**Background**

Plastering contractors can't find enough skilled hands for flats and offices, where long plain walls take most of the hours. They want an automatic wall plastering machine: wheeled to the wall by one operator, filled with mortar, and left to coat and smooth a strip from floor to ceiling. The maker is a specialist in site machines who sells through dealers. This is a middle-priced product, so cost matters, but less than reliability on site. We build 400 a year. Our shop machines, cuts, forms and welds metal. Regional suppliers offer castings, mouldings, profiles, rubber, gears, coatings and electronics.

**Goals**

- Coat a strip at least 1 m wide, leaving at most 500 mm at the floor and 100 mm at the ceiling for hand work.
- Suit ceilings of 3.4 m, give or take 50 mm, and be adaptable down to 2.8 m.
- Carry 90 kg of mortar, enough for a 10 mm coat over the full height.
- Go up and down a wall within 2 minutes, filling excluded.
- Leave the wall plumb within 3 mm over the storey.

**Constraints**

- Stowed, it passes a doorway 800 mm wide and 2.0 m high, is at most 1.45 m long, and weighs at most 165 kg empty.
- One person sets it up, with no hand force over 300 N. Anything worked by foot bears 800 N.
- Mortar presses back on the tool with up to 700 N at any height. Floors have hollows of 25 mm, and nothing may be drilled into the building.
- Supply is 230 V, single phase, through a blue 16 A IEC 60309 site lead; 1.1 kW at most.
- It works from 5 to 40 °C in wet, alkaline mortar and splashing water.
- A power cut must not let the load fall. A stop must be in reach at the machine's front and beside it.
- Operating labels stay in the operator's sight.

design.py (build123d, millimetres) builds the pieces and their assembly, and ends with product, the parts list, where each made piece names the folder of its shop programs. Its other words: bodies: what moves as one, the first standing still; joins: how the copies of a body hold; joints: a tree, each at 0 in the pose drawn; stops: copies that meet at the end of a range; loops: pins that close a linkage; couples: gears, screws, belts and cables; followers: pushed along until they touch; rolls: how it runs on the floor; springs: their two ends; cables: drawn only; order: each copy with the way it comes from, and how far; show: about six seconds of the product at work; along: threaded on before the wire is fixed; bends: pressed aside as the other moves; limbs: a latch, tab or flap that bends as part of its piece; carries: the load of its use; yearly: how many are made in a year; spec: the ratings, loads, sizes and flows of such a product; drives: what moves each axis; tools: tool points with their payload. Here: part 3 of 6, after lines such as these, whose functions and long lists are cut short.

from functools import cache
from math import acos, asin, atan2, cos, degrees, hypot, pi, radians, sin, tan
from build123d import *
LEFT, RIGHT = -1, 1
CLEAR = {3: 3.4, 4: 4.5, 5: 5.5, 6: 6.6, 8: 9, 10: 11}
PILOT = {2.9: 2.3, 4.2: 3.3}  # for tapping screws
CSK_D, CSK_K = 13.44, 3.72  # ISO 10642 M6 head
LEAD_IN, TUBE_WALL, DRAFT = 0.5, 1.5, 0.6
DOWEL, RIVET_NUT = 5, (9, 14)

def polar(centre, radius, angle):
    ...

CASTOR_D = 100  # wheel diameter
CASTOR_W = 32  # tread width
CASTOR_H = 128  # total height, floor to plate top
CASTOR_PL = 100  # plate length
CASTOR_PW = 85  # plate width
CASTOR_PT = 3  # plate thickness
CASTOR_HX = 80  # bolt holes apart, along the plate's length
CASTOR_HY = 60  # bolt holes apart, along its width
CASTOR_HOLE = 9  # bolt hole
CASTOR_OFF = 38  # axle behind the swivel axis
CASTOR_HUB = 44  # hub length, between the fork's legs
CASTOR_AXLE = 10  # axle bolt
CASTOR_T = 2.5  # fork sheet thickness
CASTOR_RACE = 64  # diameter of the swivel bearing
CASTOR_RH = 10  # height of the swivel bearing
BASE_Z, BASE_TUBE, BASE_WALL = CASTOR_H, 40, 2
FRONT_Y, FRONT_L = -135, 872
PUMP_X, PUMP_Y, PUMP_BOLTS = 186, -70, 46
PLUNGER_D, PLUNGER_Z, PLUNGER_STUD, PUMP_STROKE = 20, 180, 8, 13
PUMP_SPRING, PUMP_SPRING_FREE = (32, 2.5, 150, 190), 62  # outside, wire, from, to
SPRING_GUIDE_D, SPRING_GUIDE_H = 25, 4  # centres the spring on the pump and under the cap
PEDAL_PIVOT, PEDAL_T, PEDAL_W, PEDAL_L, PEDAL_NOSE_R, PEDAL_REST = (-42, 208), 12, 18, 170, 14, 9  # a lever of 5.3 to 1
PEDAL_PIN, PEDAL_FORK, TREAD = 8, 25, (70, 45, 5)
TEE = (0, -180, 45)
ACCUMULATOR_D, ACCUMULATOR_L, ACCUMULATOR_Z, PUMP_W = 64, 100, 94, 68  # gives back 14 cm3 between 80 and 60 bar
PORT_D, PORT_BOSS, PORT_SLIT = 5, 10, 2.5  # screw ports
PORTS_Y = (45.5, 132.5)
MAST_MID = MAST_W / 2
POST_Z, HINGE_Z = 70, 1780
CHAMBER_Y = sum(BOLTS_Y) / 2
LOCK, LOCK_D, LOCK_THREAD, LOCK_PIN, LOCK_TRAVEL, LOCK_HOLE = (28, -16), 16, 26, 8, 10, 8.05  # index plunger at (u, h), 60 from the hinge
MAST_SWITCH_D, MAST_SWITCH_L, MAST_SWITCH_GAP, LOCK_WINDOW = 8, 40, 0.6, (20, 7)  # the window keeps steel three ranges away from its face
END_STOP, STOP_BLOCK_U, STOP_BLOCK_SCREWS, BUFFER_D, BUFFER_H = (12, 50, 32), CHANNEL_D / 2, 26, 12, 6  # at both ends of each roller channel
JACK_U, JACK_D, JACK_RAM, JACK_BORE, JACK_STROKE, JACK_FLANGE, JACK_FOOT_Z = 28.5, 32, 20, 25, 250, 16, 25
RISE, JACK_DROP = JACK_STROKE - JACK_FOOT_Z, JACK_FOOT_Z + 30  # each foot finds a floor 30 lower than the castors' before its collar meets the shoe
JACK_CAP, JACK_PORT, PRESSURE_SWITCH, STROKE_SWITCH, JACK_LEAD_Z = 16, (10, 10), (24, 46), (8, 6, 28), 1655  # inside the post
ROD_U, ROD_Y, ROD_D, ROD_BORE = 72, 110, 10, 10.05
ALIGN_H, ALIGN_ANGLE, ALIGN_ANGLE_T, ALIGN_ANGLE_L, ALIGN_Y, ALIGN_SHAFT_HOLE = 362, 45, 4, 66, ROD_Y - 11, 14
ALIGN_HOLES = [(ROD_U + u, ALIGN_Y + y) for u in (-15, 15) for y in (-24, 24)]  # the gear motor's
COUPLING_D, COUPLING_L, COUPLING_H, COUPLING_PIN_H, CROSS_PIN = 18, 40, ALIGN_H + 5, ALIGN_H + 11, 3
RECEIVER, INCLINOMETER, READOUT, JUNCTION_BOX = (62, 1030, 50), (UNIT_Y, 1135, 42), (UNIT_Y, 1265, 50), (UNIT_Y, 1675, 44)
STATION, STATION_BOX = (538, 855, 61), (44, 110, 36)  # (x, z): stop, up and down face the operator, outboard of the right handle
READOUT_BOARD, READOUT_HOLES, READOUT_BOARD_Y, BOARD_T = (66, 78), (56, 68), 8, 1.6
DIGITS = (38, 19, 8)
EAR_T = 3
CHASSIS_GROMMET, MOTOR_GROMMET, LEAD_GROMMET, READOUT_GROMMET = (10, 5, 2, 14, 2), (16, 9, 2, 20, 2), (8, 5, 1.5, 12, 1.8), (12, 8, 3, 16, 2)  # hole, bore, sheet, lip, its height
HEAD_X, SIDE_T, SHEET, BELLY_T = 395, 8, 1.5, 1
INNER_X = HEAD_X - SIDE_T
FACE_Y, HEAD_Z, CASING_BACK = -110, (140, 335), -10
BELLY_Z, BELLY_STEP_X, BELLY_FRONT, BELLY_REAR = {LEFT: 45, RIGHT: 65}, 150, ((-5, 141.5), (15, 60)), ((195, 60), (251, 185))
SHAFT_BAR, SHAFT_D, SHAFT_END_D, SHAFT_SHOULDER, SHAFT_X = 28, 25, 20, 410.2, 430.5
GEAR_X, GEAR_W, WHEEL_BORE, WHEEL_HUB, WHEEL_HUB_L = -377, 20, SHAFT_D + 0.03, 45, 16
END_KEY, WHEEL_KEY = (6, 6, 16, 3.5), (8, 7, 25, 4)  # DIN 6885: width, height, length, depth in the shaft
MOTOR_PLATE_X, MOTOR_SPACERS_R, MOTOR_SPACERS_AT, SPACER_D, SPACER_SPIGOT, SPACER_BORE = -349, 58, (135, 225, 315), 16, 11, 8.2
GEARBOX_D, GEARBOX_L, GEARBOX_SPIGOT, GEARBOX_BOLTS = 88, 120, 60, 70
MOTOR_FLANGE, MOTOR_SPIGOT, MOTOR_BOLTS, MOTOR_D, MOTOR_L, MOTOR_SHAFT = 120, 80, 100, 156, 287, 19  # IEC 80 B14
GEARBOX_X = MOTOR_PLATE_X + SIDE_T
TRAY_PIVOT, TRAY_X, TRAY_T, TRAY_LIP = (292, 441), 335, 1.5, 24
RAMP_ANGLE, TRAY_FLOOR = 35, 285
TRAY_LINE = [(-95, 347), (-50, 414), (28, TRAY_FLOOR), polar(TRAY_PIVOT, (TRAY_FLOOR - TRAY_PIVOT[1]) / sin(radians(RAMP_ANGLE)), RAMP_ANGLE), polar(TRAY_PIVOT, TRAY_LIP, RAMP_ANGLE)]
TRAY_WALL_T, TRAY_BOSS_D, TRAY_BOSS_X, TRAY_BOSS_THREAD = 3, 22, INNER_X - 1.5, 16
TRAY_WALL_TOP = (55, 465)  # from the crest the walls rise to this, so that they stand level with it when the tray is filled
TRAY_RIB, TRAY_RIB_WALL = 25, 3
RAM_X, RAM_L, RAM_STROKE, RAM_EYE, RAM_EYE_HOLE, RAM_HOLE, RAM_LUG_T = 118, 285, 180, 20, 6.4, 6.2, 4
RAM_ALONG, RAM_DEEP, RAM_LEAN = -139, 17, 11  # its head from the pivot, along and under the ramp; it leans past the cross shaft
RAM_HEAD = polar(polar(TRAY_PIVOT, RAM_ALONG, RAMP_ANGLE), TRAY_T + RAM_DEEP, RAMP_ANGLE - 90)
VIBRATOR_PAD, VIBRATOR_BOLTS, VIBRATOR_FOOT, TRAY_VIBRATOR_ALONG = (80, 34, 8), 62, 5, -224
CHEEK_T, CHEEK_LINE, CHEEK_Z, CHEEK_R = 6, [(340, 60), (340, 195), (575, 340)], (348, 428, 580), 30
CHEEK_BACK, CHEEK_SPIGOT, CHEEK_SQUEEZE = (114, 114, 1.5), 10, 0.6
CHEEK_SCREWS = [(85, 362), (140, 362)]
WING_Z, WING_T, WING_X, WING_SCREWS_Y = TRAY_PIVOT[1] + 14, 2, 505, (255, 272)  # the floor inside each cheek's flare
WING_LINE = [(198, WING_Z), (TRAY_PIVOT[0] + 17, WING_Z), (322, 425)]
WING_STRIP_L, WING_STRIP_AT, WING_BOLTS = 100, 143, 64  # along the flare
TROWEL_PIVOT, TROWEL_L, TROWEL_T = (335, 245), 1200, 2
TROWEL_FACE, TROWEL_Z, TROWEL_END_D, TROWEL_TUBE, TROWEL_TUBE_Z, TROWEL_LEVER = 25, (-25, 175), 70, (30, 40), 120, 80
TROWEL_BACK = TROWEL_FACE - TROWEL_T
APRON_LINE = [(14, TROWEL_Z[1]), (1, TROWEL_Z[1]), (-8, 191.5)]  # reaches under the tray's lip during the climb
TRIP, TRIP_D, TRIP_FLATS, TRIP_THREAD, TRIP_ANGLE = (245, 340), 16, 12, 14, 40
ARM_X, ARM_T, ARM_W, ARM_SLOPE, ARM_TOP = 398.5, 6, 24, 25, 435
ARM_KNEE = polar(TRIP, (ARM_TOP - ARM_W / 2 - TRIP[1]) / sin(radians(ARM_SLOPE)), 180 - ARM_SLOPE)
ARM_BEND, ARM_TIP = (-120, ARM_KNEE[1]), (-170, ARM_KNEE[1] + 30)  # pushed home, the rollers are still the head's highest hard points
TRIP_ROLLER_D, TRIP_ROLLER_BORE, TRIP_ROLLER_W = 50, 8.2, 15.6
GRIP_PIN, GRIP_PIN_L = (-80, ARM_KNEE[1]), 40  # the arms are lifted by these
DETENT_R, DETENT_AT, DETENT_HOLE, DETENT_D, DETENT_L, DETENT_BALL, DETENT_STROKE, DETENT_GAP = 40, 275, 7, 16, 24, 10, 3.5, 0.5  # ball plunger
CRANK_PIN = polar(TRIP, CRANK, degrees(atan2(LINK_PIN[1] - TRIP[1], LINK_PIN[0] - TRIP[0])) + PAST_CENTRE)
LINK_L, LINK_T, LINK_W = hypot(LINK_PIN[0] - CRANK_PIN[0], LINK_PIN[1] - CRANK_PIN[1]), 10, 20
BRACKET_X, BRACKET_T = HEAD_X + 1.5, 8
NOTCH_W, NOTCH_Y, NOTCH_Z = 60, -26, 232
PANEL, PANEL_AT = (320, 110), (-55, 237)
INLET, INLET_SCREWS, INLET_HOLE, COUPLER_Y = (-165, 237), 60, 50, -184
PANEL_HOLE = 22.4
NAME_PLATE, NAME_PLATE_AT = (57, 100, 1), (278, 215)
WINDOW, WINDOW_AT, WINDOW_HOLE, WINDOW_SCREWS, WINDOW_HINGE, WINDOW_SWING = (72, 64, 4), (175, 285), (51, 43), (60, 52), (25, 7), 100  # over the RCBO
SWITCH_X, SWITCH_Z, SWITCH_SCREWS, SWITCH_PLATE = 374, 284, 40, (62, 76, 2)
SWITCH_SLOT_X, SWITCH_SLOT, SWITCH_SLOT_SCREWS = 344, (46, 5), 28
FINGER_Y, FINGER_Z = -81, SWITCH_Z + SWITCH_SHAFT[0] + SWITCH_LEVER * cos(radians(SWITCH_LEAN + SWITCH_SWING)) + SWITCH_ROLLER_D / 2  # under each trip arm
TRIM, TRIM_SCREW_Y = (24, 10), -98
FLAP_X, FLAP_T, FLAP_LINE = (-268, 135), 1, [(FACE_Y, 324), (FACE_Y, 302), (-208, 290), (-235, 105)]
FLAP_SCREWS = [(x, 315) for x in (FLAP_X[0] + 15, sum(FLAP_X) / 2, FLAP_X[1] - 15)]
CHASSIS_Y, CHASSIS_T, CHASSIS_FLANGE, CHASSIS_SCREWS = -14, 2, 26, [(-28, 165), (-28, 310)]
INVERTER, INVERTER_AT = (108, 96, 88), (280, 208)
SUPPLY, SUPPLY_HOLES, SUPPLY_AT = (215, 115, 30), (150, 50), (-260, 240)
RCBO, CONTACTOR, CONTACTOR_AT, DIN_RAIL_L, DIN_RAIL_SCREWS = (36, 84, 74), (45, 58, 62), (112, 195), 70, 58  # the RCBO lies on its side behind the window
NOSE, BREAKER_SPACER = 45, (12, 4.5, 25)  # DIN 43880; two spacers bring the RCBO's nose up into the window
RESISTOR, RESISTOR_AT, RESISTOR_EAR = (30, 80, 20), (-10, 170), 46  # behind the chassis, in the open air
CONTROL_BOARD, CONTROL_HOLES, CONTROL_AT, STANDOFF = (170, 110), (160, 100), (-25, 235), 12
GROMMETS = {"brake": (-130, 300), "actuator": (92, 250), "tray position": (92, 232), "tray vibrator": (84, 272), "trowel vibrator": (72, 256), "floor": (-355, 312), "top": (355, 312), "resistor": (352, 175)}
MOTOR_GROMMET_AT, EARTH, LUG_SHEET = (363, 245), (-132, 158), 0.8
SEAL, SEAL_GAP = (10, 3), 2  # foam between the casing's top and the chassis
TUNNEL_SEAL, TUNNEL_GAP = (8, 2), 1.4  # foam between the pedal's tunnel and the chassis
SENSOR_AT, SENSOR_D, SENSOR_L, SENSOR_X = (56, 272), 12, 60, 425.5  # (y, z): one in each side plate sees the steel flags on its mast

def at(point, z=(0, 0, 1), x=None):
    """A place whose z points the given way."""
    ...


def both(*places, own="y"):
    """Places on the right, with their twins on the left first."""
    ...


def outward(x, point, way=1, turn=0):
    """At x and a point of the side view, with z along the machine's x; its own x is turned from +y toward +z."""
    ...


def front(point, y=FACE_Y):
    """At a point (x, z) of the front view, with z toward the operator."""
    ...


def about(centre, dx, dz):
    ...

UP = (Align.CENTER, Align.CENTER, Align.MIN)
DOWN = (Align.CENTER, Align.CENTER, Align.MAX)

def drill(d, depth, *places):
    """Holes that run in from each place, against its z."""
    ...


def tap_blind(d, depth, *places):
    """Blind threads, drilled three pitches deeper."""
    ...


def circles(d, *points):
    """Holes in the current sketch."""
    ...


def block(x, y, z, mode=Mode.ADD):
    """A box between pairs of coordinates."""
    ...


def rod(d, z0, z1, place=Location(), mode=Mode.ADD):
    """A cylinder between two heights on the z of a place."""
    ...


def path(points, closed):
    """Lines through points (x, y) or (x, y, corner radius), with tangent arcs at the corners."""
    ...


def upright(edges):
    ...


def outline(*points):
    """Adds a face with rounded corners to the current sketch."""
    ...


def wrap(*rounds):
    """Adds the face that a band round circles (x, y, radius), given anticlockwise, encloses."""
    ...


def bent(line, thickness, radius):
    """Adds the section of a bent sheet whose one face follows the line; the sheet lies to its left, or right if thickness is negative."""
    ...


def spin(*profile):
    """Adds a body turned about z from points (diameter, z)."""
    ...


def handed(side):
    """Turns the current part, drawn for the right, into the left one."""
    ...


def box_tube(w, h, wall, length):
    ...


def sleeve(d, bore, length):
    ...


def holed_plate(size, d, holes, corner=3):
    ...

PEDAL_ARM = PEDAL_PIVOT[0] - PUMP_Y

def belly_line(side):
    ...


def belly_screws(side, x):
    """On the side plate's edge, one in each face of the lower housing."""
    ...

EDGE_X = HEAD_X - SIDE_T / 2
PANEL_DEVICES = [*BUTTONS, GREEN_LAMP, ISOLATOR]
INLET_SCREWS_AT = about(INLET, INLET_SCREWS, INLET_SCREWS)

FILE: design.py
def make_belly(side):
    """The lower housing: deep under the motor on the left, shallow on the right."""
    with BuildPart() as belly:
        with BuildSketch(Plane.YZ.offset(BELLY_STEP_X)):
            bent(belly_line(side), -BELLY_T, 2)
        extrude(amount=side * HEAD_X - BELLY_STEP_X)
        drill(CLEAR[4], BELLY_T, *(place * Pos(0, 0, BELLY_T) for place in belly_screws(side, side * EDGE_X)))
        if side == LEFT:  # vents
            with BuildSketch(Plane(belly_screws(side, -100)[0])):
                with GridLocations(12, 0, 14, 1):
                    SlotOverall(44, 5, rotation=90)
            extrude(amount=BELLY_T, mode=Mode.SUBTRACT)
    return belly.part


def make_belly_step():
    deep, shallow = belly_line(LEFT), belly_line(RIGHT)
    with BuildPart() as step:
        with BuildSketch(Plane.YZ):
            outline(shallow[1], (*deep[1], 2), (*deep[2], 2), shallow[2])
        extrude(amount=-BELLY_T)
    return step.part


INVERTER_SCREWS = about(INVERTER_AT, 0, INVERTER[1] + 14)
SUPPLY_SCREWS = about(SUPPLY_AT, *SUPPLY_HOLES)
DIN_SCREWS = about(WINDOW_AT, 0, DIN_RAIL_SCREWS) + about(CONTACTOR_AT, DIN_RAIL_SCREWS, 0)
RESISTOR_SCREWS = about(RESISTOR_AT, 2 * RESISTOR_EAR, 0)
CONTROL_SCREWS, CLINCH_HOLE = about(CONTROL_AT, *CONTROL_HOLES), 4.2


def make_chassis():
    """The casing's back wall, which carries the electrics and braces the side plates."""
    back, lip = CHASSIS_Y + CHASSIS_T, CHASSIS_Y - CHASSIS_FLANGE
    wall = lambda points: [front(point, CHASSIS_Y) for point in points]
    with BuildPart() as chassis:
        with BuildSketch(Plane.XY.offset(HEAD_Z[0] + SHEET + 0.5)):
            bent([(INNER_X, lip), (INNER_X, back), (-INNER_X, back), (-INNER_X, lip)], CHASSIS_T, CHASSIS_T)
        extrude(amount=HEAD_Z[1] - HEAD_Z[0] - 2 * SHEET - 0.5 - SEAL_GAP)  # the gap below drains it
        drill(CLEAR[5], CHASSIS_T, *both(*(outward(INNER_X, point) for point in CHASSIS_SCREWS)))
        drill(PILOT[4.2], CHASSIS_T, *wall(INVERTER_SCREWS + DIN_SCREWS + RESISTOR_SCREWS))
        drill(CLEAR[4], CHASSIS_T, *wall(SUPPLY_SCREWS))
        drill(CLINCH_HOLE, CHASSIS_T, *wall(CONTROL_SCREWS))
        drill(CLEAR[5], CHASSIS_T, *wall([EARTH]))
        drill(CHASSIS_GROMMET[0], CHASSIS_T, *wall(GROMMETS.values()))
        drill(MOTOR_GROMMET[0], CHASSIS_T, *wall([MOTOR_GROMMET_AT]))
    return chassis.part


def make_control_board():
    return holed_plate((*CONTROL_BOARD, BOARD_T), 3.2, about((0, 0), *CONTROL_HOLES), 2)


def make_panel():
    local = lambda points: [(x - PANEL_AT[0], z - PANEL_AT[1]) for x, z in points]
    with BuildPart() as panel:
        with BuildSketch():
            RectangleRounded(*PANEL, 4)
            circles(PANEL_HOLE, *local(PANEL_DEVICES))
            circles(INLET_HOLE, *local([INLET]))
            circles(CLEAR[4], *local(INLET_SCREWS_AT))
        extrude(amount=SHEET)
    return panel.part


def make_name_plate():
    return holed_plate(NAME_PLATE, 0, [])


def make_switch_plate():
    """About the switch's screws."""
    width, height, thickness = SWITCH_PLATE
    with BuildPart() as plate:
        with BuildSketch():
            with Locations((HEAD_X - 2 - SWITCH_X - width / 2, 0)):
                RectangleRounded(width, height, 3)
            circles(CLEAR[4], *about((0, 0), 0, SWITCH_SCREWS))
            with Locations((SWITCH_SLOT_X - SWITCH_X, 0)):
                SlotOverall(*SWITCH_SLOT, rotation=90, mode=Mode.SUBTRACT)
        extrude(amount=thickness)
    return plate.part


def make_trim():
    """An angle along z, with its outer corner on the axis."""
    with BuildPart() as trim:
        with BuildSketch():
            outline((0, 0), (TRIM[0], 0), (TRIM[0], SHEET), (SHEET, SHEET), (SHEET, TRIM[1]), (0, TRIM[1]))
        extrude(amount=HEAD_X, both=True)
        drill(CLEAR[4], SHEET, *(at((TRIM_SCREW_Y - FACE_Y + SHEET, 0, side * EDGE_X), (0, -1, 0)) for side in (LEFT, RIGHT)))
    return trim.part


def make_flap():
    with BuildPart() as flap:
        with BuildSketch(Plane.YZ.offset(FLAP_X[0])):
            bent(FLAP_LINE, -FLAP_T, 4)
        extrude(amount=FLAP_X[1] - FLAP_X[0])
        drill(CLEAR[4], FLAP_T, *(front(point, FACE_Y - FLAP_T) for point in FLAP_SCREWS))
    return flap.part


# Tray: its sizes are from its pivot

def from_pivot(point):
    return point[0] - TRAY_PIVOT[0], point[1] - TRAY_PIVOT[1]


def under_ramp(along, depth):
    return polar(polar((0, 0), along, RAMP_ANGLE), TRAY_T + depth, RAMP_ANGLE - 90)


RIB_ALONG = RAM_ALONG + 22 + TRAY_RIB / 2


def make_tray_pan():
    with BuildPart() as pan:
        with BuildSketch(Plane.YZ):
            bent([from_pivot(point) for point in TRAY_LINE], -TRAY_T, 3)
        extrude(amount=TRAY_X, both=True)
    return pan.part


def make_tray_wall():
    _, crest, low, foot, edge = map(from_pivot, TRAY_LINE)
    with BuildPart() as wall:
        with BuildSketch(Plane.YZ):
            outline((crest[0] - 6, crest[1] + 2, 3), (low[0] - 2, low[1] - 4, 4), (foot[0] + 1, foot[1] - 4, 4), under_ramp(-30, 2), (*under_ramp(-8, 13), 10), (*under_ramp(10, 13), 10),
                    (*under_ramp(TRAY_LIP - 1, 1.5), 2), (edge[0] - 2, edge[1] + 3, 2), (*from_pivot(TRAY_WALL_TOP), 30))
        extrude(amount=TRAY_WALL_T / 2, both=True)
    return wall.part


def make_tray_rib():
    return box_tube(TRAY_RIB, TRAY_RIB, TRAY_RIB_WALL, 2 * TRAY_X)


def make_tray_lug():
    pin = from_pivot(RAM_HEAD)
    with BuildPart() as lug:
        with BuildSketch(Plane.YZ):
            rib = RIB_ALONG - TRAY_RIB / 2
            outline(under_ramp(RAM_ALONG - 12, 0), (*under_ramp(RAM_ALONG - 10, RAM_DEEP + 11), 9), (*under_ramp(RAM_ALONG + 8, RAM_DEEP + 11), 9), under_ramp(rib, TRAY_RIB - 3), under_ramp(rib, 0))
            circles(RAM_HOLE, pin)
        extrude(amount=RAM_LUG_T / 2, both=True)
    return lug.part


TRAY_BOSS_L = TRAY_BOSS_X - TRAY_X - TRAY_WALL_T


def make_tray_boss():
    with BuildPart() as boss:
        rod(TRAY_BOSS_D, 0, TRAY_BOSS_L)
        tap_blind(8, TRAY_BOSS_THREAD, at((0, 0, TRAY_BOSS_L)))
    return boss.part


def make_vibrator_pad():
    return holed_plate(VIBRATOR_PAD, 6, about((0, 0), VIBRATOR_BOLTS, 0))


FLARE = (Vector(CHEEK_LINE[2]) - Vector(CHEEK_LINE[1])).normalized()
WING_STRIP = at(Vector(*CHEEK_LINE[1], (CHEEK_Z[1] + WING_Z) / 2) + FLARE * WING_STRIP_AT, (-FLARE.Y, FLARE.X, 0), FLARE)  # on the right cheek's inner face
WING_BOLTS_AT = [WING_STRIP * Pos(*point) for point in about((0, 0), WING_BOLTS, 0)]


def make_cheek(side):
    """Keeps the mortar on the tray, and flares out behind the mast to the trowel's end; its top folds under the ceiling."""
    (x, nose), (_, knee), tip = CHEEK_LINE
    tab, low, high = CHEEK_Z
    way = Vector(tip[0] - x, tip[1] - knee, 0)
    with BuildPart() as cheek:
        with BuildSketch(Plane.XY.offset(tab)):
            bent(CHEEK_LINE, -CHEEK_T, CHEEK_R)
        extrude(amount=high - tab)
        block((x - 1, tip[0] + 5), (knee - 35, tip[1] + 5), (tab, low), Mode.SUBTRACT)
        with BuildSketch(Plane.YZ.offset(x)):  # the rounded nose
            with Locations((nose, high)):
                Rectangle(2 * 95, 2 * 95)
            circles(2 * 95, (nose + 95, high - 95))
        extrude(amount=CHEEK_T, mode=Mode.SUBTRACT)
        with BuildSketch(Plane((x, knee, 0), way, way.cross(Vector(0, 0, 1)))):  # the wing falls to the trowel
            outline((60, high), (way.length + 1, low + 20), (way.length + 1, high))
        extrude(amount=2 * CHEEK_T, both=True, mode=Mode.SUBTRACT)
        drill(CHEEK_SPIGOT + 0.5, CHEEK_T, *(outward(x + CHEEK_T, point) for point in CHEEK_SCREWS))
        drill(CLEAR[6], CHEEK_T, *WING_BOLTS_AT)
        handed(side)
    return cheek.part


def make_wing_plate(side):
    """Carries the mortar that spreads along the cheek, over the trip linkage and down onto the trowel."""
    with BuildPart() as wing:
        with BuildSketch(Plane.YZ.offset(CHEEK_LINE[0][0])):
            bent(WING_LINE, WING_T, WING_T)
        extrude(amount=WING_X - CHEEK_LINE[0][0])
        split(bisect_by=Plane(WING_STRIP))
        drill(CLEAR[4], WING_T, *(Pos(EDGE_X, y, WING_Z + WING_T) for y in WING_SCREWS_Y))
        handed(side)
    return wing.part


def make_wing_strip():
    """Welded under the wing plate's edge; the cheek is bolted to it."""
    return holed_plate((WING_STRIP_L, WING_Z - CHEEK_Z[1], WING_T), CLEAR[6], about((0, 0), WING_BOLTS, 0), 2)


CHEEK_BACK_AT = (CHEEK_LINE[0][1] + CHEEK_BACK[0] / 2, CHEEK_Z[0] + CHEEK_BACK[1] / 2)
CHEEK_SPACER_L = INNER_X - CHEEK_LINE[0][0] - CHEEK_T - CHEEK_BACK[2]


def make_cheek_back():
    with BuildPart() as back:
        with BuildSketch():
            RectangleRounded(*CHEEK_BACK[:2], 6)
            circles(CHEEK_SPIGOT + 0.5, *((y - CHEEK_BACK_AT[0], z - CHEEK_BACK_AT[1]) for y, z in CHEEK_SCREWS))
        extrude(amount=CHEEK_BACK[2] / 2, both=True)
    return back.part


def make_cheek_spacer():
    """The screw is tight on its spigot, which limits the squeeze of the soft cheek."""
    end = CHEEK_SPACER_L + CHEEK_BACK[2] + CHEEK_T - CHEEK_SQUEEZE
    with BuildPart() as spacer:
        spin((CLEAR[6], 0), (SPACER_D, 0), (SPACER_D, CHEEK_SPACER_L), (CHEEK_SPIGOT, CHEEK_SPACER_L), (CHEEK_SPIGOT, end), (CLEAR[6], end))
    return spacer.part


# Trowel and trip linkage

def make_trowel():
    low, high = TROWEL_Z
    with BuildPart() as trowel:
        with BuildSketch(Plane.YZ):
            bent([(5, low), (TROWEL_FACE, low), (TROWEL_FACE, high), (0, high)], TROWEL_T, TROWEL_T)
        extrude(amount=TROWEL_L / 2, both=True)
    return trowel.part


def make_trowel_apron():
    with BuildPart() as apron:
        with BuildSketch(Plane.YZ):
            bent(APRON_LINE, -TRAY_T, TRAY_T)
        extrude(amount=TRAY_X - 2, both=True)
    return apron.part


def make_trowel_tube():
    return box_tube(*TROWEL_TUBE, TUBE_WALL, TROWEL_L - 2 * TROWEL_T)


def make_trowel_end():
    low, high, rear = TROWEL_Z[0] + TROWEL_T, TROWEL_Z[1] - TROWEL_T, TROWEL_FACE - TROWEL_END_D
    with BuildPart() as end:
        with BuildSketch(Plane.YZ):
            outline((rear, low, 8), (TROWEL_BACK, low, TROWEL_T), (TROWEL_BACK, high, TROWEL_T), (rear, high, 8))
        extrude(amount=TROWEL_T / 2, both=True)
    return end.part


def make_trowel_bracket():
    top = TROWEL_TUBE_Z - TROWEL_TUBE[1] / 2
    with BuildPart() as bracket:
        with BuildSketch(Plane.YZ):
            outline((-15, -15, 12), (TROWEL_BACK, -15), (TROWEL_BACK, top), (-11, top, 3))
            circles(12, (0, 0))
            circles(6, (0, TROWEL_LEVER))
        extrude(amount=BRACKET_T / 2, both=True)
    return bracket.part


TRIP_X = ARM_X + ARM_T - 0.3


def make_trip_shaft():
    with BuildPart() as shaft:
        rod(TRIP_D, -TRIP_X, TRIP_X)
        for end in (-1, 1):
            for flank in (-1, 1):
                block((-TRIP_D, TRIP_D), (flank * TRIP_FLATS / 2, flank * TRIP_D), (end * ARM_X, end * TRIP_X), Mode.SUBTRACT)
        tap_blind(6, TRIP_THREAD, at((0, 0, TRIP_X)), at((0, 0, -TRIP_X), (0, 0, -1)))
    return shaft.part


def make_trip_arm():
    """About the trip shaft: the feeler that meets the ceiling, the finger that works the limit switch, the crank, and a hole for the detent's ball at each end of the swing."""
    knee, bend, tip, crank, grip, finger = ((y - TRIP[0], z - TRIP[1]) for y, z in (ARM_KNEE, ARM_BEND, ARM_TIP, CRANK_PIN, GRIP_PIN, (FINGER_Y, FINGER_Z)))
    seats = [polar((0, 0), DETENT_R, DETENT_AT + turn) for turn in (0, TRIP_ANGLE)]
    with BuildPart() as arm:
        with BuildSketch():
            for start, end in (((0, 0), knee), (knee, bend), (bend, tip)):
                wrap((*start, ARM_W / 2), (*end, ARM_W / 2))
            with Locations(finger):
                RectangleRounded(ARM_W, knee[1] - finger[1], 3, align=(Align.CENTER, Align.MIN))
            wrap((0, 0, 18), *((*seat, 10) for seat in seats), (*crank, 9))
            with BuildSketch(mode=Mode.SUBTRACT):
                Circle(TRIP_D / 2 + 0.1)
                Rectangle(2 * TRIP_D, TRIP_FLATS + 0.15, mode=Mode.INTERSECT)
            circles(6, tip, crank)
            circles(DOWEL, grip)
            circles(DETENT_HOLE, *seats)
        extrude(amount=ARM_T / 2, both=True)
    return arm.part


def make_trip_link():
    with BuildPart() as link:
        with BuildSketch():
            wrap((0, 0, LINK_W / 2), (LINK_L, 0, LINK_W / 2))
            circles(10, (0, 0), (LINK_L, 0))
        extrude(amount=LINK_T)
    return link.part


def make_trip_roller():
    with BuildPart() as roller:
        spin((TRIP_ROLLER_BORE, 0), (TRIP_ROLLER_D - 8, 0), (TRIP_ROLLER_D, 4), (TRIP_ROLLER_D, TRIP_ROLLER_W - 4), (TRIP_ROLLER_D - 8, TRIP_ROLLER_W), (TRIP_ROLLER_BORE, TRIP_ROLLER_W))
    return roller.part


# Standard parts

def hexagon(across, z0, z1, mode=Mode.ADD):
    extrude(Plane.XY.offset(min(z0, z1)) * upright(path([polar((0, 0), across / 3 ** 0.5, 60 * k) for k in range(6)], True)), amount=abs(z1 - z0), dir=(0, 0, 1), mode=mode)


def shank(d, length):
    return (d, 0.6 - length), (d - 1.2, -length), (0, -length)


@cache
def make_cap_screw(d, length):
    head, key = {4: (7, 3), 5: (8.5, 4), 6: (10, 5), 8: (13, 6)}[d]
    with BuildPart() as screw:
        spin((0, d), (head, d), (head, 0), (d, 0), *shank(d, length))
        hexagon(key, d / 2, d, Mode.SUBTRACT)
    return screw.part


@cache
def make_button_screw(d, length):
    head, high, key = {3: (5.6, 2.4, 2), 4: (7.6, 2.2, 2.5), 5: (9.5, 2.75, 3), 6: (10.5, 3.3, 4)}[d]
    with BuildPart() as screw:
        spin((0, high), (0.55 * head, high), (head, 0.3 * high), (head, 0), (d, 0), *shank(d, length))
        hexagon(key, 0.4 * high, high, Mode.SUBTRACT)
    return screw.part


def make_countersunk_screw(length):
    with BuildPart() as screw:
        spin((0, 0), (CSK_D, 0), (6, -CSK_K), *shank(6, length))
        hexagon(4, -2.5, 0, Mode.SUBTRACT)
    return screw.part


def make_flat_head_bolt(length):
    with BuildPart() as bolt:
        spin((0, 1.5), (14, 1.5), (17, 0.7), (17, 0), (6, 0), *shank(6, length))
        hexagon(4, -1.5, 1.5, Mode.SUBTRACT)
    return bolt.part


@cache
def make_hex_bolt(d, length):
    with BuildPart() as bolt:
        spin((0, 0), (d, 0), *shank(d, length))
        hexagon({6: 10, 8: 13, 10: 16}[d], 0, {6: 4, 8: 5.3, 10: 6.4}[d])
    return bolt.part


@cache
def make_tapping_screw(d, length):
    head, high = 1.9 * d, 0.83 * d
    with BuildPart() as screw:
        spin((0, high), (0.65 * head, high), (head, 0.55 * high), (head, 0), (d, 0), (d, 0.8 * d - length), (0.2 * d, -length), (0, -length))
        for size in ((0.5 * head, 0.2 * d), (0.2 * d, 0.5 * head)):
            with Locations((0, 0, high)):
                Box(*size, high, mode=Mode.SUBTRACT)
    return screw.part


def make_set_screw(d, length):
    with BuildPart() as screw:
        spin((0, 0), (d, 0), *shank(d, length))
        hexagon(d / 2, -3, 0, Mode.SUBTRACT)
    return screw.part


SHOULDER = {6: (5, 9.5, 10, 4.5), 8: (6, 11, 13, 5.5), 10: (8, 13, 16, 7), 12: (10, 16, 18, 9)}  # ISO 7379: thread, its length, head, its height


@cache
def make_shoulder_screw(d, length):
    """z = 0 is the face of the shoulder that seats."""
    thread, reach, head, high = SHOULDER[d]
    with BuildPart() as screw:
        spin((0, length + high), (head, length + high), (head, length), (d - 0.03, length), (d - 0.03, 0), (thread, 0), *shank(thread, reach))
        hexagon(d / 2, length + high / 2, length + high, Mode.SUBTRACT)
    return screw.part


@cache
def make_nut(d, across, high):
    with BuildPart() as nut:
        hexagon(across, 0, high)
        rod(d, 0, high, mode=Mode.SUBTRACT)
    return nut.part

@cache
def make_bush(bore, length):
    """Flanged composite bush; the flange stands on z = 0."""
    flange = {8: 15, 10: 18, 16: 24}[bore]
    with BuildPart() as bush:
        spin((bore + 0.05, 1), (flange, 1), (flange, 0), (bore + 2, 0), (bore + 2, 1 - length), (bore + 0.05, 1 - length))
    return bush.part


def make_inner_ring(bearing):
    return sleeve(bearing[3], bearing[0], bearing[2])


def make_outer_ring(bearing):
    return sleeve(bearing[1], bearing[3] + 0.1, bearing[2])


def make_key(key):
    with BuildPart() as piece:
        with BuildSketch():
            SlotOverall(key[2], key[0])
        extrude(amount=key[1])
    return piece.part


def make_spring_pin(d, length):
    return sleeve(d, 0.6 * d, length)


@cache
def make_dowel(length):
    with BuildPart() as dowel:
        spin((0, 0), (DOWEL - 1, 0), (DOWEL, LEAD_IN), (DOWEL, length - LEAD_IN), (DOWEL - 1, length), (0, length))
    return dowel.part


def make_rivet_nut():
    # its flush head and the bulge behind the wall are left out
    return sleeve(RIVET_NUT[0], 6, -RIVET_NUT[1])


def make_lock_body():
    """z = 0 is the underside of its hexagon."""
    with BuildPart() as body:
        spin((0, 0), (LOCK_D, 0), *shank(LOCK_D, LOCK_THREAD))
        hexagon(19, 0, 8)
        rod(LOCK_PIN + 0.02, -LOCK_THREAD, 8, mode=Mode.SUBTRACT)
    return body.part


def make_lock_pin():
    tip, d = -LOCK_THREAD - LOCK_TRAVEL, LOCK_PIN - 0.02
    with BuildPart() as pin:
        spin((0, tip), (d - 2, tip), (d, tip + 1), (d, 8.3), (19, 8.3), (19, 19, 4), (31, 25, 2), (31, 30, 2), (17, 36, 8), (0, 36))
    return pin.part


DETENT_SUNK = (DETENT_BALL ** 2 - DETENT_HOLE ** 2) ** 0.5 / 2  # from the arm's face to the middle of the seated ball
DETENT_OUT = DETENT_BALL / 2 - DETENT_SUNK + DETENT_GAP


def make_detent_body():
    """z = 0 is its nose."""
    with BuildPart() as body:
        spin((9.8, 0), (DETENT_D - 2, 0), (DETENT_D, -1), *shank(DETENT_D, DETENT_L), (0, -15), (DETENT_BALL + 0.1, -15), (DETENT_BALL + 0.1, -0.6), (9.8, -0.6))
        block((-DETENT_D, DETENT_D), (-1.25, 1.25), (-DETENT_L, 3 - DETENT_L), Mode.SUBTRACT)
    return body.part


def make_detent_ball():
    with BuildPart() as ball:
        with Locations((0, 0, DETENT_STROKE - DETENT_BALL / 2)):
            Sphere(DETENT_BALL / 2)
    return ball.part


def make_buffer():
    with BuildPart() as buffer:
        spin((0, 0), (BUFFER_D, 0), (BUFFER_D - 1.9, -BUFFER_H), (0, -BUFFER_H))
    return buffer.part


def make_earth_stud():
    with BuildPart() as stud:
        rod(5, 0, 12)
    return stud.part


def make_seal():
    with BuildPart() as seal:
        Box(2 * INNER_X - 1, *SEAL, align=DOWN)
    return seal.part


def make_tunnel_seal():
    """Stuck on the chassis, behind the tunnel's edge."""
    (width, thick), half, high = TUNNEL_SEAL, (NOTCH_W + SHEET) / 2, NOTCH_Z - HEAD_Z[0] + SHEET / 2
    with BuildPart() as seal:
        block((-half - width / 2, half + width / 2), (2, high + width / 2), (0, thick))
        block((width / 2 - half, half - width / 2), (0, high - width / 2), (0, thick), Mode.SUBTRACT)
    return seal.part


def make_earth_lug():
    with BuildPart() as lug:
        with BuildSketch():
            wrap((0, 0, 5), (0, 9, 2))
            circles(5.3, (0, 0))
        extrude(amount=LUG_SHEET)
        rod(5.4, 8, 17, at((0, 0, 2.7), (0, 1, 0)))
    return lug.part


def make_grommet(hole, bore, sheet, lip, high):
    with BuildPart() as grommet:
        spin((bore, high), (lip, high), (lip, 0), (hole, 0), (hole, -sheet), (lip, -sheet), (lip, -sheet - high), (bore, -sheet - high))
    return grommet.part


# Castor: the plate's top is z = 0, and the wheel trails toward -x

def make_castor_plate():
    with BuildPart() as plate:
        with Locations((0, 0, -CASTOR_PT / 2)):
            Box(CASTOR_PL, CASTOR_PW, CASTOR_PT)
        fillet(plate.edges().filter_by(Axis.Z), 2.5 * CASTOR_PT)
        with GridLocations(CASTOR_HX, CASTOR_HY, 2, 2):
            Hole(CASTOR_HOLE / 2)
        with Locations((0, 0, -CASTOR_PT)):  # upper ball race
            Cone(0.36 * CASTOR_RACE, 0.46 * CASTOR_RACE, 0.45 * CASTOR_RH, rotation=(180, 0, 0), align=(Align.CENTER, Align.CENTER, Align.MIN))
        floor = CASTOR_PT + CASTOR_RH + CASTOR_T
        with Locations((0, 0, -floor / 2 - 0.2)):  # king pin, riveted under the fork
            Cylinder(CASTOR_AXLE / 2 + 1, floor + 0.4 - CASTOR_PT)
        with Locations((0, 0, -floor - 0.2)):
            Cone(0.8 * CASTOR_AXLE + 1, 0.6 * CASTOR_AXLE, 0.3 * CASTOR_AXLE, rotation=(180, 0, 0), align=(Align.CENTER, Align.CENTER, Align.MIN))
        Cylinder(0.8 * CASTOR_AXLE, CASTOR_PT, mode=Mode.SUBTRACT)  # the pin's head lies sunk in the plate
    return plate.part


def make_castor_fork():
    top, axle = -CASTOR_PT - CASTOR_RH, CASTOR_D / 2 - CASTOR_H
    with BuildPart() as fork:
        with BuildSketch(Plane.YZ):  # bent sheet: a crown and two legs
            with Locations((0, top - CASTOR_H)):
                RectangleRounded(CASTOR_HUB + 2 * CASTOR_T, 2 * CASTOR_H, 2.5 * CASTOR_T)
                RectangleRounded(CASTOR_HUB, 2 * CASTOR_H - 2 * CASTOR_T, 1.5 * CASTOR_T, mode=Mode.SUBTRACT)
        extrude(amount=2 * CASTOR_D, both=True)
        with BuildSketch(Plane.XZ):  # outline from the side
            with Locations((-CASTOR_OFF, axle)):
                Circle(1.3 * CASTOR_AXLE)
            with Locations((0, top - CASTOR_RH / 2)):
                Rectangle(CASTOR_RACE, CASTOR_RH)
            make_hull()
        extrude(amount=CASTOR_D, both=True, mode=Mode.INTERSECT)
        with Locations((0, 0, top)):  # lower ball race
            Cone(CASTOR_RACE / 2, 0.46 * CASTOR_RACE, 0.5 * CASTOR_RH, align=(Align.CENTER, Align.CENTER, Align.MIN))
        with Locations((0, 0, top)):
            Cylinder(CASTOR_AXLE / 2 + 1.1, 3 * CASTOR_RH, mode=Mode.SUBTRACT)
        with Locations(Location((-CASTOR_OFF, 0, axle), (90, 0, 0))):
            Cylinder(CASTOR_AXLE / 2, CASTOR_HUB + 2 * CASTOR_T + 1.6 * CASTOR_AXLE)
        for side in (-1, 1):  # bolt head and nut
            with BuildSketch(Plane((-CASTOR_OFF, side * (CASTOR_HUB / 2 + CASTOR_T), axle), (1, 0, 0), (0, side, 0))):
                RegularPolygon(0.8 * CASTOR_AXLE, 6, major_radius=False)
            extrude(amount=0.65 * CASTOR_AXLE)
    return fork.part


def make_castor_wheel():
    with BuildPart() as wheel:
        with Locations(Location((-CASTOR_OFF, 0, CASTOR_D / 2 - CASTOR_H), (90, 0, 0))):
            Cylinder(CASTOR_D / 2, CASTOR_W)
        fillet(wheel.edges().filter_by(GeomType.CIRCLE), 0.16 * CASTOR_W)
        for side in (-1, 1):
            with Locations(Location((-CASTOR_OFF, side * CASTOR_W / 2, CASTOR_D / 2 - CASTOR_H), (90, 0, 0))):
                Cylinder(0.38 * CASTOR_D, 0.06 * CASTOR_W, mode=Mode.SUBTRACT)  # the rim lies in from the tread
                Cylinder(0.33 * CASTOR_D, 0.6 * CASTOR_W, mode=Mode.SUBTRACT)
        with Locations(Location((-CASTOR_OFF, 0, CASTOR_D / 2 - CASTOR_H), (90, 0, 0))):
            Cylinder(0.9 * CASTOR_AXLE + 2, CASTOR_HUB - 0.4)
            Cylinder(CASTOR_AXLE / 2 + 0.1, 2 * CASTOR_HUB, mode=Mode.SUBTRACT)
    return wheel.part


# Hydraulics

TANK_Z, TEE_THREAD = BASE_Z - 28, 14
TEE_STEM = Vector(0, FRONT_Y - TEE[1], TANK_Z - TEE[2])
TEE_AT = at(TEE, TEE_STEM)
TEE_PORT = [list(Vector(TEE) + TEE_STEM.normalized() * (TEE_STEM.length - depth) - Vector(PUMP_X, PUMP_Y, BASE_Z)) for depth in (22, 8)]


def make_pump_body():
    """Hangs under the front tube; z = 0 is the tube's underside, on the plunger's axis."""
    tube, back, seat, slot, pivot = FRONT_Y - PUMP_Y, PEDAL_ARM + 9, PUMP_SPRING[2] - BASE_Z, PEDAL_T / 2 + 0.2, PEDAL_PIVOT[1] - BASE_Z
    heel = pivot - PEDAL_W / 2 * (sin(radians(PEDAL_REST)) + cos(radians(PEDAL_REST)))
    with BuildPart() as pump:
        block((-PUMP_W / 2, PUMP_W / 2), (tube - 20, back), (-56, 0))
        fillet(pump.edges().filter_by(Axis.Z), 4)
        rod(38, 0, seat)
        rod(SPRING_GUIDE_D, seat, seat + SPRING_GUIDE_H)
        block((-PEDAL_FORK / 2, PEDAL_FORK / 2), (PEDAL_ARM - 10, back), (0, pivot + 9))  # the pedal's fork
        block((-slot, slot), (PEDAL_ARM - 10, back), (heel, pivot + 9), Mode.SUBTRACT)
        block((-slot, slot), (PEDAL_ARM - 10, PEDAL_ARM + 2), (heel - 8, heel), Mode.SUBTRACT)
        drill(PEDAL_PIN, PEDAL_FORK, outward(PEDAL_FORK / 2, (PEDAL_ARM, pivot)))
        rod(44, -210, -PUMP_W / 2, at((0, tube, TANK_Z - BASE_Z), (1, 0, 0)))  # oil tank
        drill(TEE_THREAD, 14, at(TEE_PORT[0], -TEE_STEM))
        drill(TEE_THREAD, 14, outward(PUMP_W / 2, (0, ACCUMULATOR_Z - BASE_Z)))
        rod(12, 0, 30, at((-22, tube - 20, -48), (0, -1, 0)))  # release valve: it is screwed down by its wings, so a boot can't open it
        block((-48, 4), (tube - 56, tube - 40), (-51, -45))
        rod(PLUNGER_D + 0.1, -10, seat + SPRING_GUIDE_H, mode=Mode.SUBTRACT)
        rod(PLUNGER_D + 5.2, -30, -10, mode=Mode.SUBTRACT)
        drill(8, 18, *(at((x, tube, 0)) for x, _ in about((0, 0), PUMP_BOLTS, 0)))
    return pump.part


def make_pump_plunger():
    with BuildPart() as plunger:
        rod(PLUNGER_D + 5, PUMP_STROKE - 30, -10)
        rod(PLUNGER_D, -10, PLUNGER_Z - BASE_Z)
        rod(8, 0, PLUNGER_STUD, Pos(0, 0, PLUNGER_Z - BASE_Z))
    return plunger.part


def make_pump_spring():
    return sleeve(PUMP_SPRING[0], PUMP_SPRING[0] - 2 * PUMP_SPRING[1], PUMP_SPRING[3] - PUMP_SPRING[2])


def make_accumulator():
    """Screwed into the pump's side, at z = 0. Charged to 47 bar, it stays empty while the masts rise, and is the spring of the clamp."""
    with BuildPart() as accumulator:
        spin((0, -12), (TEE_THREAD, -12), (TEE_THREAD, 0), (20, 0), (20, 18), (ACCUMULATOR_D, 18, 20), (ACCUMULATOR_D, ACCUMULATOR_L - 10, 20), (20, ACCUMULATOR_L - 10), (20, ACCUMULATOR_L), (0, ACCUMULATOR_L))
        hexagon(22, 0, 10)
    return accumulator.part


def make_hose_tee():
    """A plain tee, so both jacks get the same pressure. Its stem screws into the pump along z, and has a spring guard for the hose at each side."""
    coil = [(d, 20 + 5 * k + step) for k in range(15) for d, step in ((24, 0), (31, 1.5), (31, 3.5))]
    with BuildPart() as tee:
        spin((0, -95), (24, -95), *((d, -z) for d, z in coil[::-1]), (36, -18), (36, 18), *coil, (24, 95), (0, 95))
        mirror(about=Plane((0, 0, 0), z_dir=(1, 0, -1)), mode=Mode.REPLACE)
        rod(TEE_THREAD, 0, TEE_STEM.length - 10)
    return tee.part


JACK_COLLAR, JACK_FOOT_H, JACK_STUD = JACK_DROP - JACK_FLANGE, 11, 16
JACK_GLAND = JACK_COLLAR + 26
JACK_TOP, RAM_END = JACK_GLAND + JACK_STROKE + 15, JACK_FOOT_Z + JACK_FOOT_H - POST_Z


def make_jack_barrel():
    """z = 0 is the post's end; the ram's collar rises into its skirt."""
    offset = MAST_MID - JACK_U
    with BuildPart() as barrel:
        block((offset - PORT_BOSS / 2, offset + 22.5), (PORTS_Y[0] - 9 - CHAMBER_Y, PORTS_Y[1] + 9 - CHAMBER_Y), (-JACK_FLANGE, 0))
        rod(JACK_D, -JACK_FLANGE, JACK_TOP + JACK_CAP)
        rod(JACK_BORE + 0.1, JACK_GLAND, JACK_TOP, mode=Mode.SUBTRACT)
        rod(JACK_RAM + 0.1, 0, JACK_GLAND, mode=Mode.SUBTRACT)
        rod(JACK_D - 3, -JACK_FLANGE, JACK_COLLAR + 6, mode=Mode.SUBTRACT)
        drill(CLEAR[6], JACK_FLANGE, *(at((offset, y - CHAMBER_Y, 0)) for y in PORTS_Y))
        drill(JACK_PORT[0], JACK_PORT[1] + 2, Pos(0, 0, JACK_TOP + JACK_CAP))
        drill(3, JACK_CAP, Pos(0, 0, JACK_TOP + JACK_CAP))
    return barrel.part


def make_jack_ram():
    """Its collar keeps the post on its tail when the machine is lifted by the masts."""
    with BuildPart() as ram:
        rod(JACK_RAM, RAM_END, JACK_TOP)
        rod(JACK_BORE, JACK_GLAND + JACK_STROKE, JACK_TOP)
        rod(JACK_D - 4, JACK_COLLAR, JACK_COLLAR + 5)
        drill(12, JACK_STUD + 2, at((0, 0, RAM_END), (0, 0, -1)))
    return ram.part


def make_jack_foot():
    """z = 0 is the ram's end."""
    with BuildPart() as foot:
        spin((0, -JACK_FOOT_H), (60, -JACK_FOOT_H), (60, 5 - JACK_FOOT_H), (JACK_RAM, 0), (12, 0), (12, JACK_STUD), (0, JACK_STUD))
    return foot.part


def make_pressure_switch():
    """Stands on the jack's cap, at z = 0."""
    (d, length), (thread, reach) = PRESSURE_SWITCH, JACK_PORT
    with BuildPart() as switch:
        spin((0, -reach), (thread, -reach), (thread, 0), (d - 2, 0), (d - 2, length - 8), (10, length), (0, length))
        hexagon(d, 0, 16)
    return switch.part


def make_stroke_switch():
    """Clipped round the jack's barrel, it opens when the piston is at the end of its stroke: pressure there is no clamp."""
    width, depth, length = STROKE_SWITCH
    with BuildPart() as switch:
        rod(JACK_D + 1.2, -4, 4)
        block((-width / 2, width / 2), (-JACK_D / 2 - depth, 0), (-length / 2, length / 2))
        rod(JACK_D, -length, length, mode=Mode.SUBTRACT)
    return switch.part


# Lift motor and gearbox: z = 0 is the gearbox's output face, and the motor lies toward +z

ADAPTER_T = 10
MOTOR_SCREWS = [polar((0, 0), MOTOR_BOLTS / 2, angle) for angle in (45, 135, 225, 315)]
GEARBOX_SCREWS = [polar((0, 0), GEARBOX_BOLTS / 2, angle) for angle in (45, 135, 225, 315)]
OUTPUT_END = GEAR_X - GEARBOX_X + 0.5


def make_gearbox_case():
    joint = GEARBOX_L - ADAPTER_T
    with BuildPart() as case:
        spin((25.1, -3), (GEARBOX_SPIGOT, -3), (GEARBOX_SPIGOT, 0), (GEARBOX_D, 0), (GEARBOX_D, joint), (MOTOR_FLANGE, joint), (MOTOR_FLANGE, GEARBOX_L), (MOTOR_SPIGOT + 0.05, GEARBOX_L),
             (MOTOR_SPIGOT + 0.05, GEARBOX_L - 4), (40.1, GEARBOX_L - 4), (40.1, 62), (70.2, 62), (70.2, 30), (25.1, 30))
        drill(CLEAR[6], ADAPTER_T, *(at((*point, GEARBOX_L)) for point in MOTOR_SCREWS))
        drill(6, 14, *(at((*point, 0), (0, 0, -1)) for point in GEARBOX_SCREWS))
    return case.part


def make_gearbox_output():
    """The planet carrier and its shaft, with the key on +x."""
    shoulder, key = GEAR_X + GEAR_W - GEARBOX_X, END_KEY
    with BuildPart() as output:
        spin((0, OUTPUT_END), (SHAFT_END_D - 0.02, OUTPUT_END), (SHAFT_END_D - 0.02, shoulder), (25, shoulder), (25, 30.1), (70, 30.1), (70, 61.9), (0, 61.9))
        block((0, SHAFT_END_D / 2 + key[1] - key[3]), (0.01 - key[0] / 2, key[0] / 2 - 0.01), (OUTPUT_END + 2, shoulder - 2))
        drill(6, 16, at((0, 0, OUTPUT_END), (0, 0, -1)))
    return output.part


def make_gearbox_input():
    """The sun wheel's hub, bored for the motor's shaft and key."""
    with BuildPart() as hub:
        rod(40, 62.4, GEARBOX_L - 6)
        rod(MOTOR_SHAFT + 0.02, GEARBOX_L - 40, GEARBOX_L, mode=Mode.SUBTRACT)
        block((0, 12.3), (-3, 3), (GEARBOX_L - 40, GEARBOX_L), Mode.SUBTRACT)
    return hub.part


BRAKE_Z, BRAKE_D, BRAKE_L = 180, 103, 43


def make_motor_stator():
    """z = 0 is the flange's face; the terminal box faces -x."""
    with BuildPart() as stator:
        with BuildSketch(Plane.XY.offset(42)):
            Circle(MOTOR_D / 2 - 9)
            with PolarLocations(MOTOR_D / 2 - 6, 24):
                Rectangle(11.9, 3)
        extrude(amount=BRAKE_Z - 56)
        spin((0, -3), (MOTOR_SPIGOT, -3), (MOTOR_SPIGOT, 0), (MOTOR_FLANGE, 0), (MOTOR_FLANGE, 28), (150, 34), (150, 48), (138, 48), (138, BRAKE_Z - 14), (150, BRAKE_Z - 14), (150, BRAKE_Z), (0, BRAKE_Z))
        block((-124, -60), (-49, 49), (54, 152))
        rod(20, 0, 14, at((-101, 49, 103), (0, 1, 0)))  # cable gland
        rod(MOTOR_SHAFT + 0.1, -3, BRAKE_Z, mode=Mode.SUBTRACT)
        rod(74.6, 55, 150, mode=Mode.SUBTRACT)
        drill(6, 12, *(at((*point, 0), (0, 0, -1)) for point in MOTOR_SCREWS))
    return stator.part


def make_motor_rotor():
    fan = BRAKE_Z + BRAKE_L + 12
    with BuildPart() as rotor:
        rod(MOTOR_SHAFT, -40, fan + 28)
        rod(74, 55.2, 149.8)
        block((0, 12), (-2.99, 2.99), (-36, -7))  # key
        rod(32, fan, fan + 28)
        with Locations((0, 0, fan + 14)), PolarLocations(38, 7):
            Box(50, 3, 28)
    return rotor.part


def make_motor_brake():
    with BuildPart() as brake:
        spin((MOTOR_SHAFT + 0.2, BRAKE_Z), (BRAKE_D, BRAKE_Z), (BRAKE_D, BRAKE_Z + 5), (78, BRAKE_Z + 5), (78, BRAKE_Z + 13), (BRAKE_D, BRAKE_Z + 13), (BRAKE_D, BRAKE_Z + BRAKE_L), (MOTOR_SHAFT + 0.2, BRAKE_Z + BRAKE_L))
    return brake.part


def make_motor_cowl():
    with BuildPart() as cowl:
        spin((150, BRAKE_Z - 12), (153, BRAKE_Z - 12), (153, MOTOR_L, 8), (0, MOTOR_L), (0, MOTOR_L - 1.5), (150, MOTOR_L - 1.5, 6.5))
        with BuildSketch(Plane.XY.offset(MOTOR_L)):
            with PolarLocations(42, 16):
                SlotOverall(40, 7)
        extrude(amount=-1.5, mode=Mode.SUBTRACT)
    return cowl.part


# Tray actuator: along z from its lower pin, which runs along y; the motor lies at +x

def make_actuator_housing():
    with BuildPart() as housing:
        with BuildSketch(Plane.XY.offset(14)):
            wrap((0, 0, 22), (38, 0, 22))
        extrude(amount=30)
        block((-10, 10), (-RAM_EYE / 2, RAM_EYE / 2), (0, 14))
        rod(RAM_EYE, -RAM_EYE / 2, RAM_EYE / 2, at((0, 0, 0), (0, 1, 0)))
        rod(33, 44, RAM_L - 17)
        rod(36, RAM_L - 31, RAM_L - 17)
        rod(34, 44, 102, Pos(38, 0, 0))
        rod(20.3, 42, RAM_L, mode=Mode.SUBTRACT)
        rod(26.3, 44, 44 + 12 + RAM_STROKE, mode=Mode.SUBTRACT)
        drill(RAM_EYE_HOLE, RAM_EYE, at((0, RAM_EYE / 2, 0), (0, 1, 0)))
    return housing.part


def make_actuator_rod():
    with BuildPart() as ram:
        spin((0, 44), (26, 44), (26, 56), (20, 56), (20, RAM_L + 8), (16, RAM_L + 10), (0, RAM_L + 10))
        drill(RAM_EYE_HOLE, RAM_EYE, at((0, RAM_EYE / 2, RAM_L), (0, 1, 0)))
    return ram.part


def make_vibrator():
    """Stands on z = 0, with its axis along x."""
    with BuildPart() as vibrator:
        add(holed_plate((VIBRATOR_PAD[0], VIBRATOR_PAD[1], VIBRATOR_FOOT), CLEAR[6], about((0, 0), VIBRATOR_BOLTS, 0)))
        block((-18, 18), (-14, 14), (4, 12))
        rod(42, -24, 24, at((0, 0, 25), (1, 0, 0)))
        for side in (-1, 1):
            rod(44, side * 14, side * 24, at((0, 0, 25), (1, 0, 0)))  # caps over the weights
    return vibrator.part


# Alignment gear motor: z = 0 is its face, the output's axis; the motor lies toward -y

ALIGN_MOTOR_HOLES = [(u - ROD_U, y - ROD_Y) for u, y in ALIGN_HOLES]


def make_align_motor():
    with BuildPart() as motor:
        block((-20, 20), (-40, 18), (-33, 0))
        fillet(motor.edges().filter_by(Axis.Z), 3)
        rod(13, 0, 1)
        rod(31.5, 40, 92, at((0, 0, -16.5), (0, -1, 0)))
        rod(26, 92, 102, at((0, 0, -16.5), (0, -1, 0)))  # encoder
        rod(8.05, -28, 1, mode=Mode.SUBTRACT)
        rod(30.2, -22, -10, mode=Mode.SUBTRACT)
        drill(4, 6, *(at((*point, 0)) for point in ALIGN_MOTOR_HOLES))
    return motor.part


def make_align_output():
    with BuildPart() as output:
        rod(7.98, -27, 15)
        rod(30, -21.9, -10.1)
        drill(CROSS_PIN, 8, at((0, 4, COUPLING_PIN_H - ALIGN_H), (0, 1, 0)))
    return output.part


# Units on the posts: they stand on z = 0, with their ears along y

def eared_box(size, ear, hole=CLEAR[4], stand=0):
    with BuildPart() as unit:
        with Locations((0, 0, stand)):
            Box(*size, align=UP)
        fillet(unit.edges().filter_by(Axis.Y), 2)
        block((-7, 7), (-ear - 6, ear + 6), (0, EAR_T))
        if stand:
            block((-7, 7), (-size[1] / 3, size[1] / 3), (0, stand))
        drill(hole, EAR_T, *(at((0, way * ear, EAR_T)) for way in (-1, 1)))
    return unit.part


def make_line_receiver():
    with BuildPart() as receiver:
        add(eared_box((30, 85, 46), RECEIVER[2], stand=6))
        with Locations((-15, 0, 29), (15, 0, 29)):
            Box(3, 24, 30, mode=Mode.SUBTRACT)  # windows
    return receiver.part


def make_inclinometer():
    return eared_box((32, 72, 36), INCLINOMETER[2])


def make_junction_box():
    return eared_box((32, 76, 38), JUNCTION_BOX[2])


def make_mast_switch():
    """z = 0 is its face."""
    with BuildPart() as switch:
        rod(MAST_SWITCH_D, -MAST_SWITCH_L, 0)
    return switch.part


def make_station():
    with BuildPart() as station:
        add(eared_box(STATION_BOX, STATION[2]))
        for y in (-38, -10):  # down and up
            rod(22, 0, 6, Pos(0, y, STATION_BOX[2]))
    return station.part


def make_stop_station():
    """The left post's has a stop only, in the same housing."""
    return eared_box(STATION_BOX, STATION[2])


def make_station_stop():
    with BuildPart() as mushroom:
        spin((0, 0), (20, 0), (20, 9), (40, 9), (40, 21), (26, 28), (0, 28))
    return mushroom.part


def make_digits():
    with BuildPart() as digits:
        Box(*DIGITS, align=UP)
    return digits.part


# Switchgear: it stands on z = 0

def make_inverter():
    with BuildPart() as inverter:
        add(eared_box(INVERTER, INVERTER[1] / 2 + 7))
        with Locations((0, 0, 16)), GridLocations(10, 0, 4, 1), Locations((-32, 0), (32, 0)):
            Box(5, INVERTER[1], 22, mode=Mode.SUBTRACT)  # heat sink
    return inverter.part


def make_power_supply():
    """Its terminals lie at +x."""
    with BuildPart() as supply:
        Box(*SUPPLY, align=UP)
        block((SUPPLY[0] / 2 - 17, SUPPLY[0] / 2), (-SUPPLY[1] / 2, SUPPLY[1] / 2), (22, SUPPLY[2]), Mode.SUBTRACT)
        drill(4, 6, *(at((*point, 0), (0, 0, -1)) for point in about((0, 0), *SUPPLY_HOLES)))
    return supply.part


def make_sensor():
    """z = 0 is its face."""
    with BuildPart() as sensor:
        rod(SENSOR_D, -SENSOR_L, 0)
    return sensor.part


def make_din_rail():
    """EN 60715 top hat, 35 x 7.5, along x."""
    with BuildPart() as rail:
        with BuildSketch(Plane.YZ):
            bent([(-17.5, 6.5), (-13.5, 6.5), (-13.5, 0), (13.5, 0), (13.5, 6.5), (17.5, 6.5)], 1, 0.4)
        extrude(amount=DIN_RAIL_L / 2, both=True)
        drill(CLEAR[4], 1, *(at((*point, 1)) for point in about((0, 0), DIN_RAIL_SCREWS, 0)))
    return rail.part


def rail_device(width, height, depth):
    with BuildPart() as device:
        block((-width / 2, width / 2), (-height / 2, height / 2), (3, depth - 20))
        block((-width / 2, width / 2), (-NOSE / 2, NOSE / 2), (depth - 20, depth))
        block((-width, width), (-17.5, 17.5), (6.5, 7.5), Mode.SUBTRACT)
        block((-width, width), (-16, 16), (0, 7.5), Mode.SUBTRACT)
    return device.part


def make_rcbo():
    with BuildPart() as breaker:
        add(rail_device(*RCBO))
        block((-15, 15), (0, 7), (RCBO[2], RCBO[2] + 9))  # toggle
        block((5, 13), (-17, -10), (RCBO[2], RCBO[2] + 2))  # test button
    return breaker.part


def make_contactor():
    return rail_device(*CONTACTOR)


def make_resistor():
    return eared_box(RESISTOR, RESISTOR_EAR)


WINDOW_AXIS = outward(0, WINDOW_HINGE)


def make_window_frame():
    with BuildPart() as frame:
        add(holed_plate(WINDOW, CLEAR[4], about((0, 0), *WINDOW_SCREWS), 4))
        Box(NOSE + 1, RCBO[0] + 1, WINDOW[2], align=UP, mode=Mode.SUBTRACT)
        for side in (LEFT, RIGHT):
            rod(7, side * 17.2, side * 23.2, WINDOW_AXIS)
        rod(3.2, -24, 24, WINDOW_AXIS, Mode.SUBTRACT)
    return frame.part
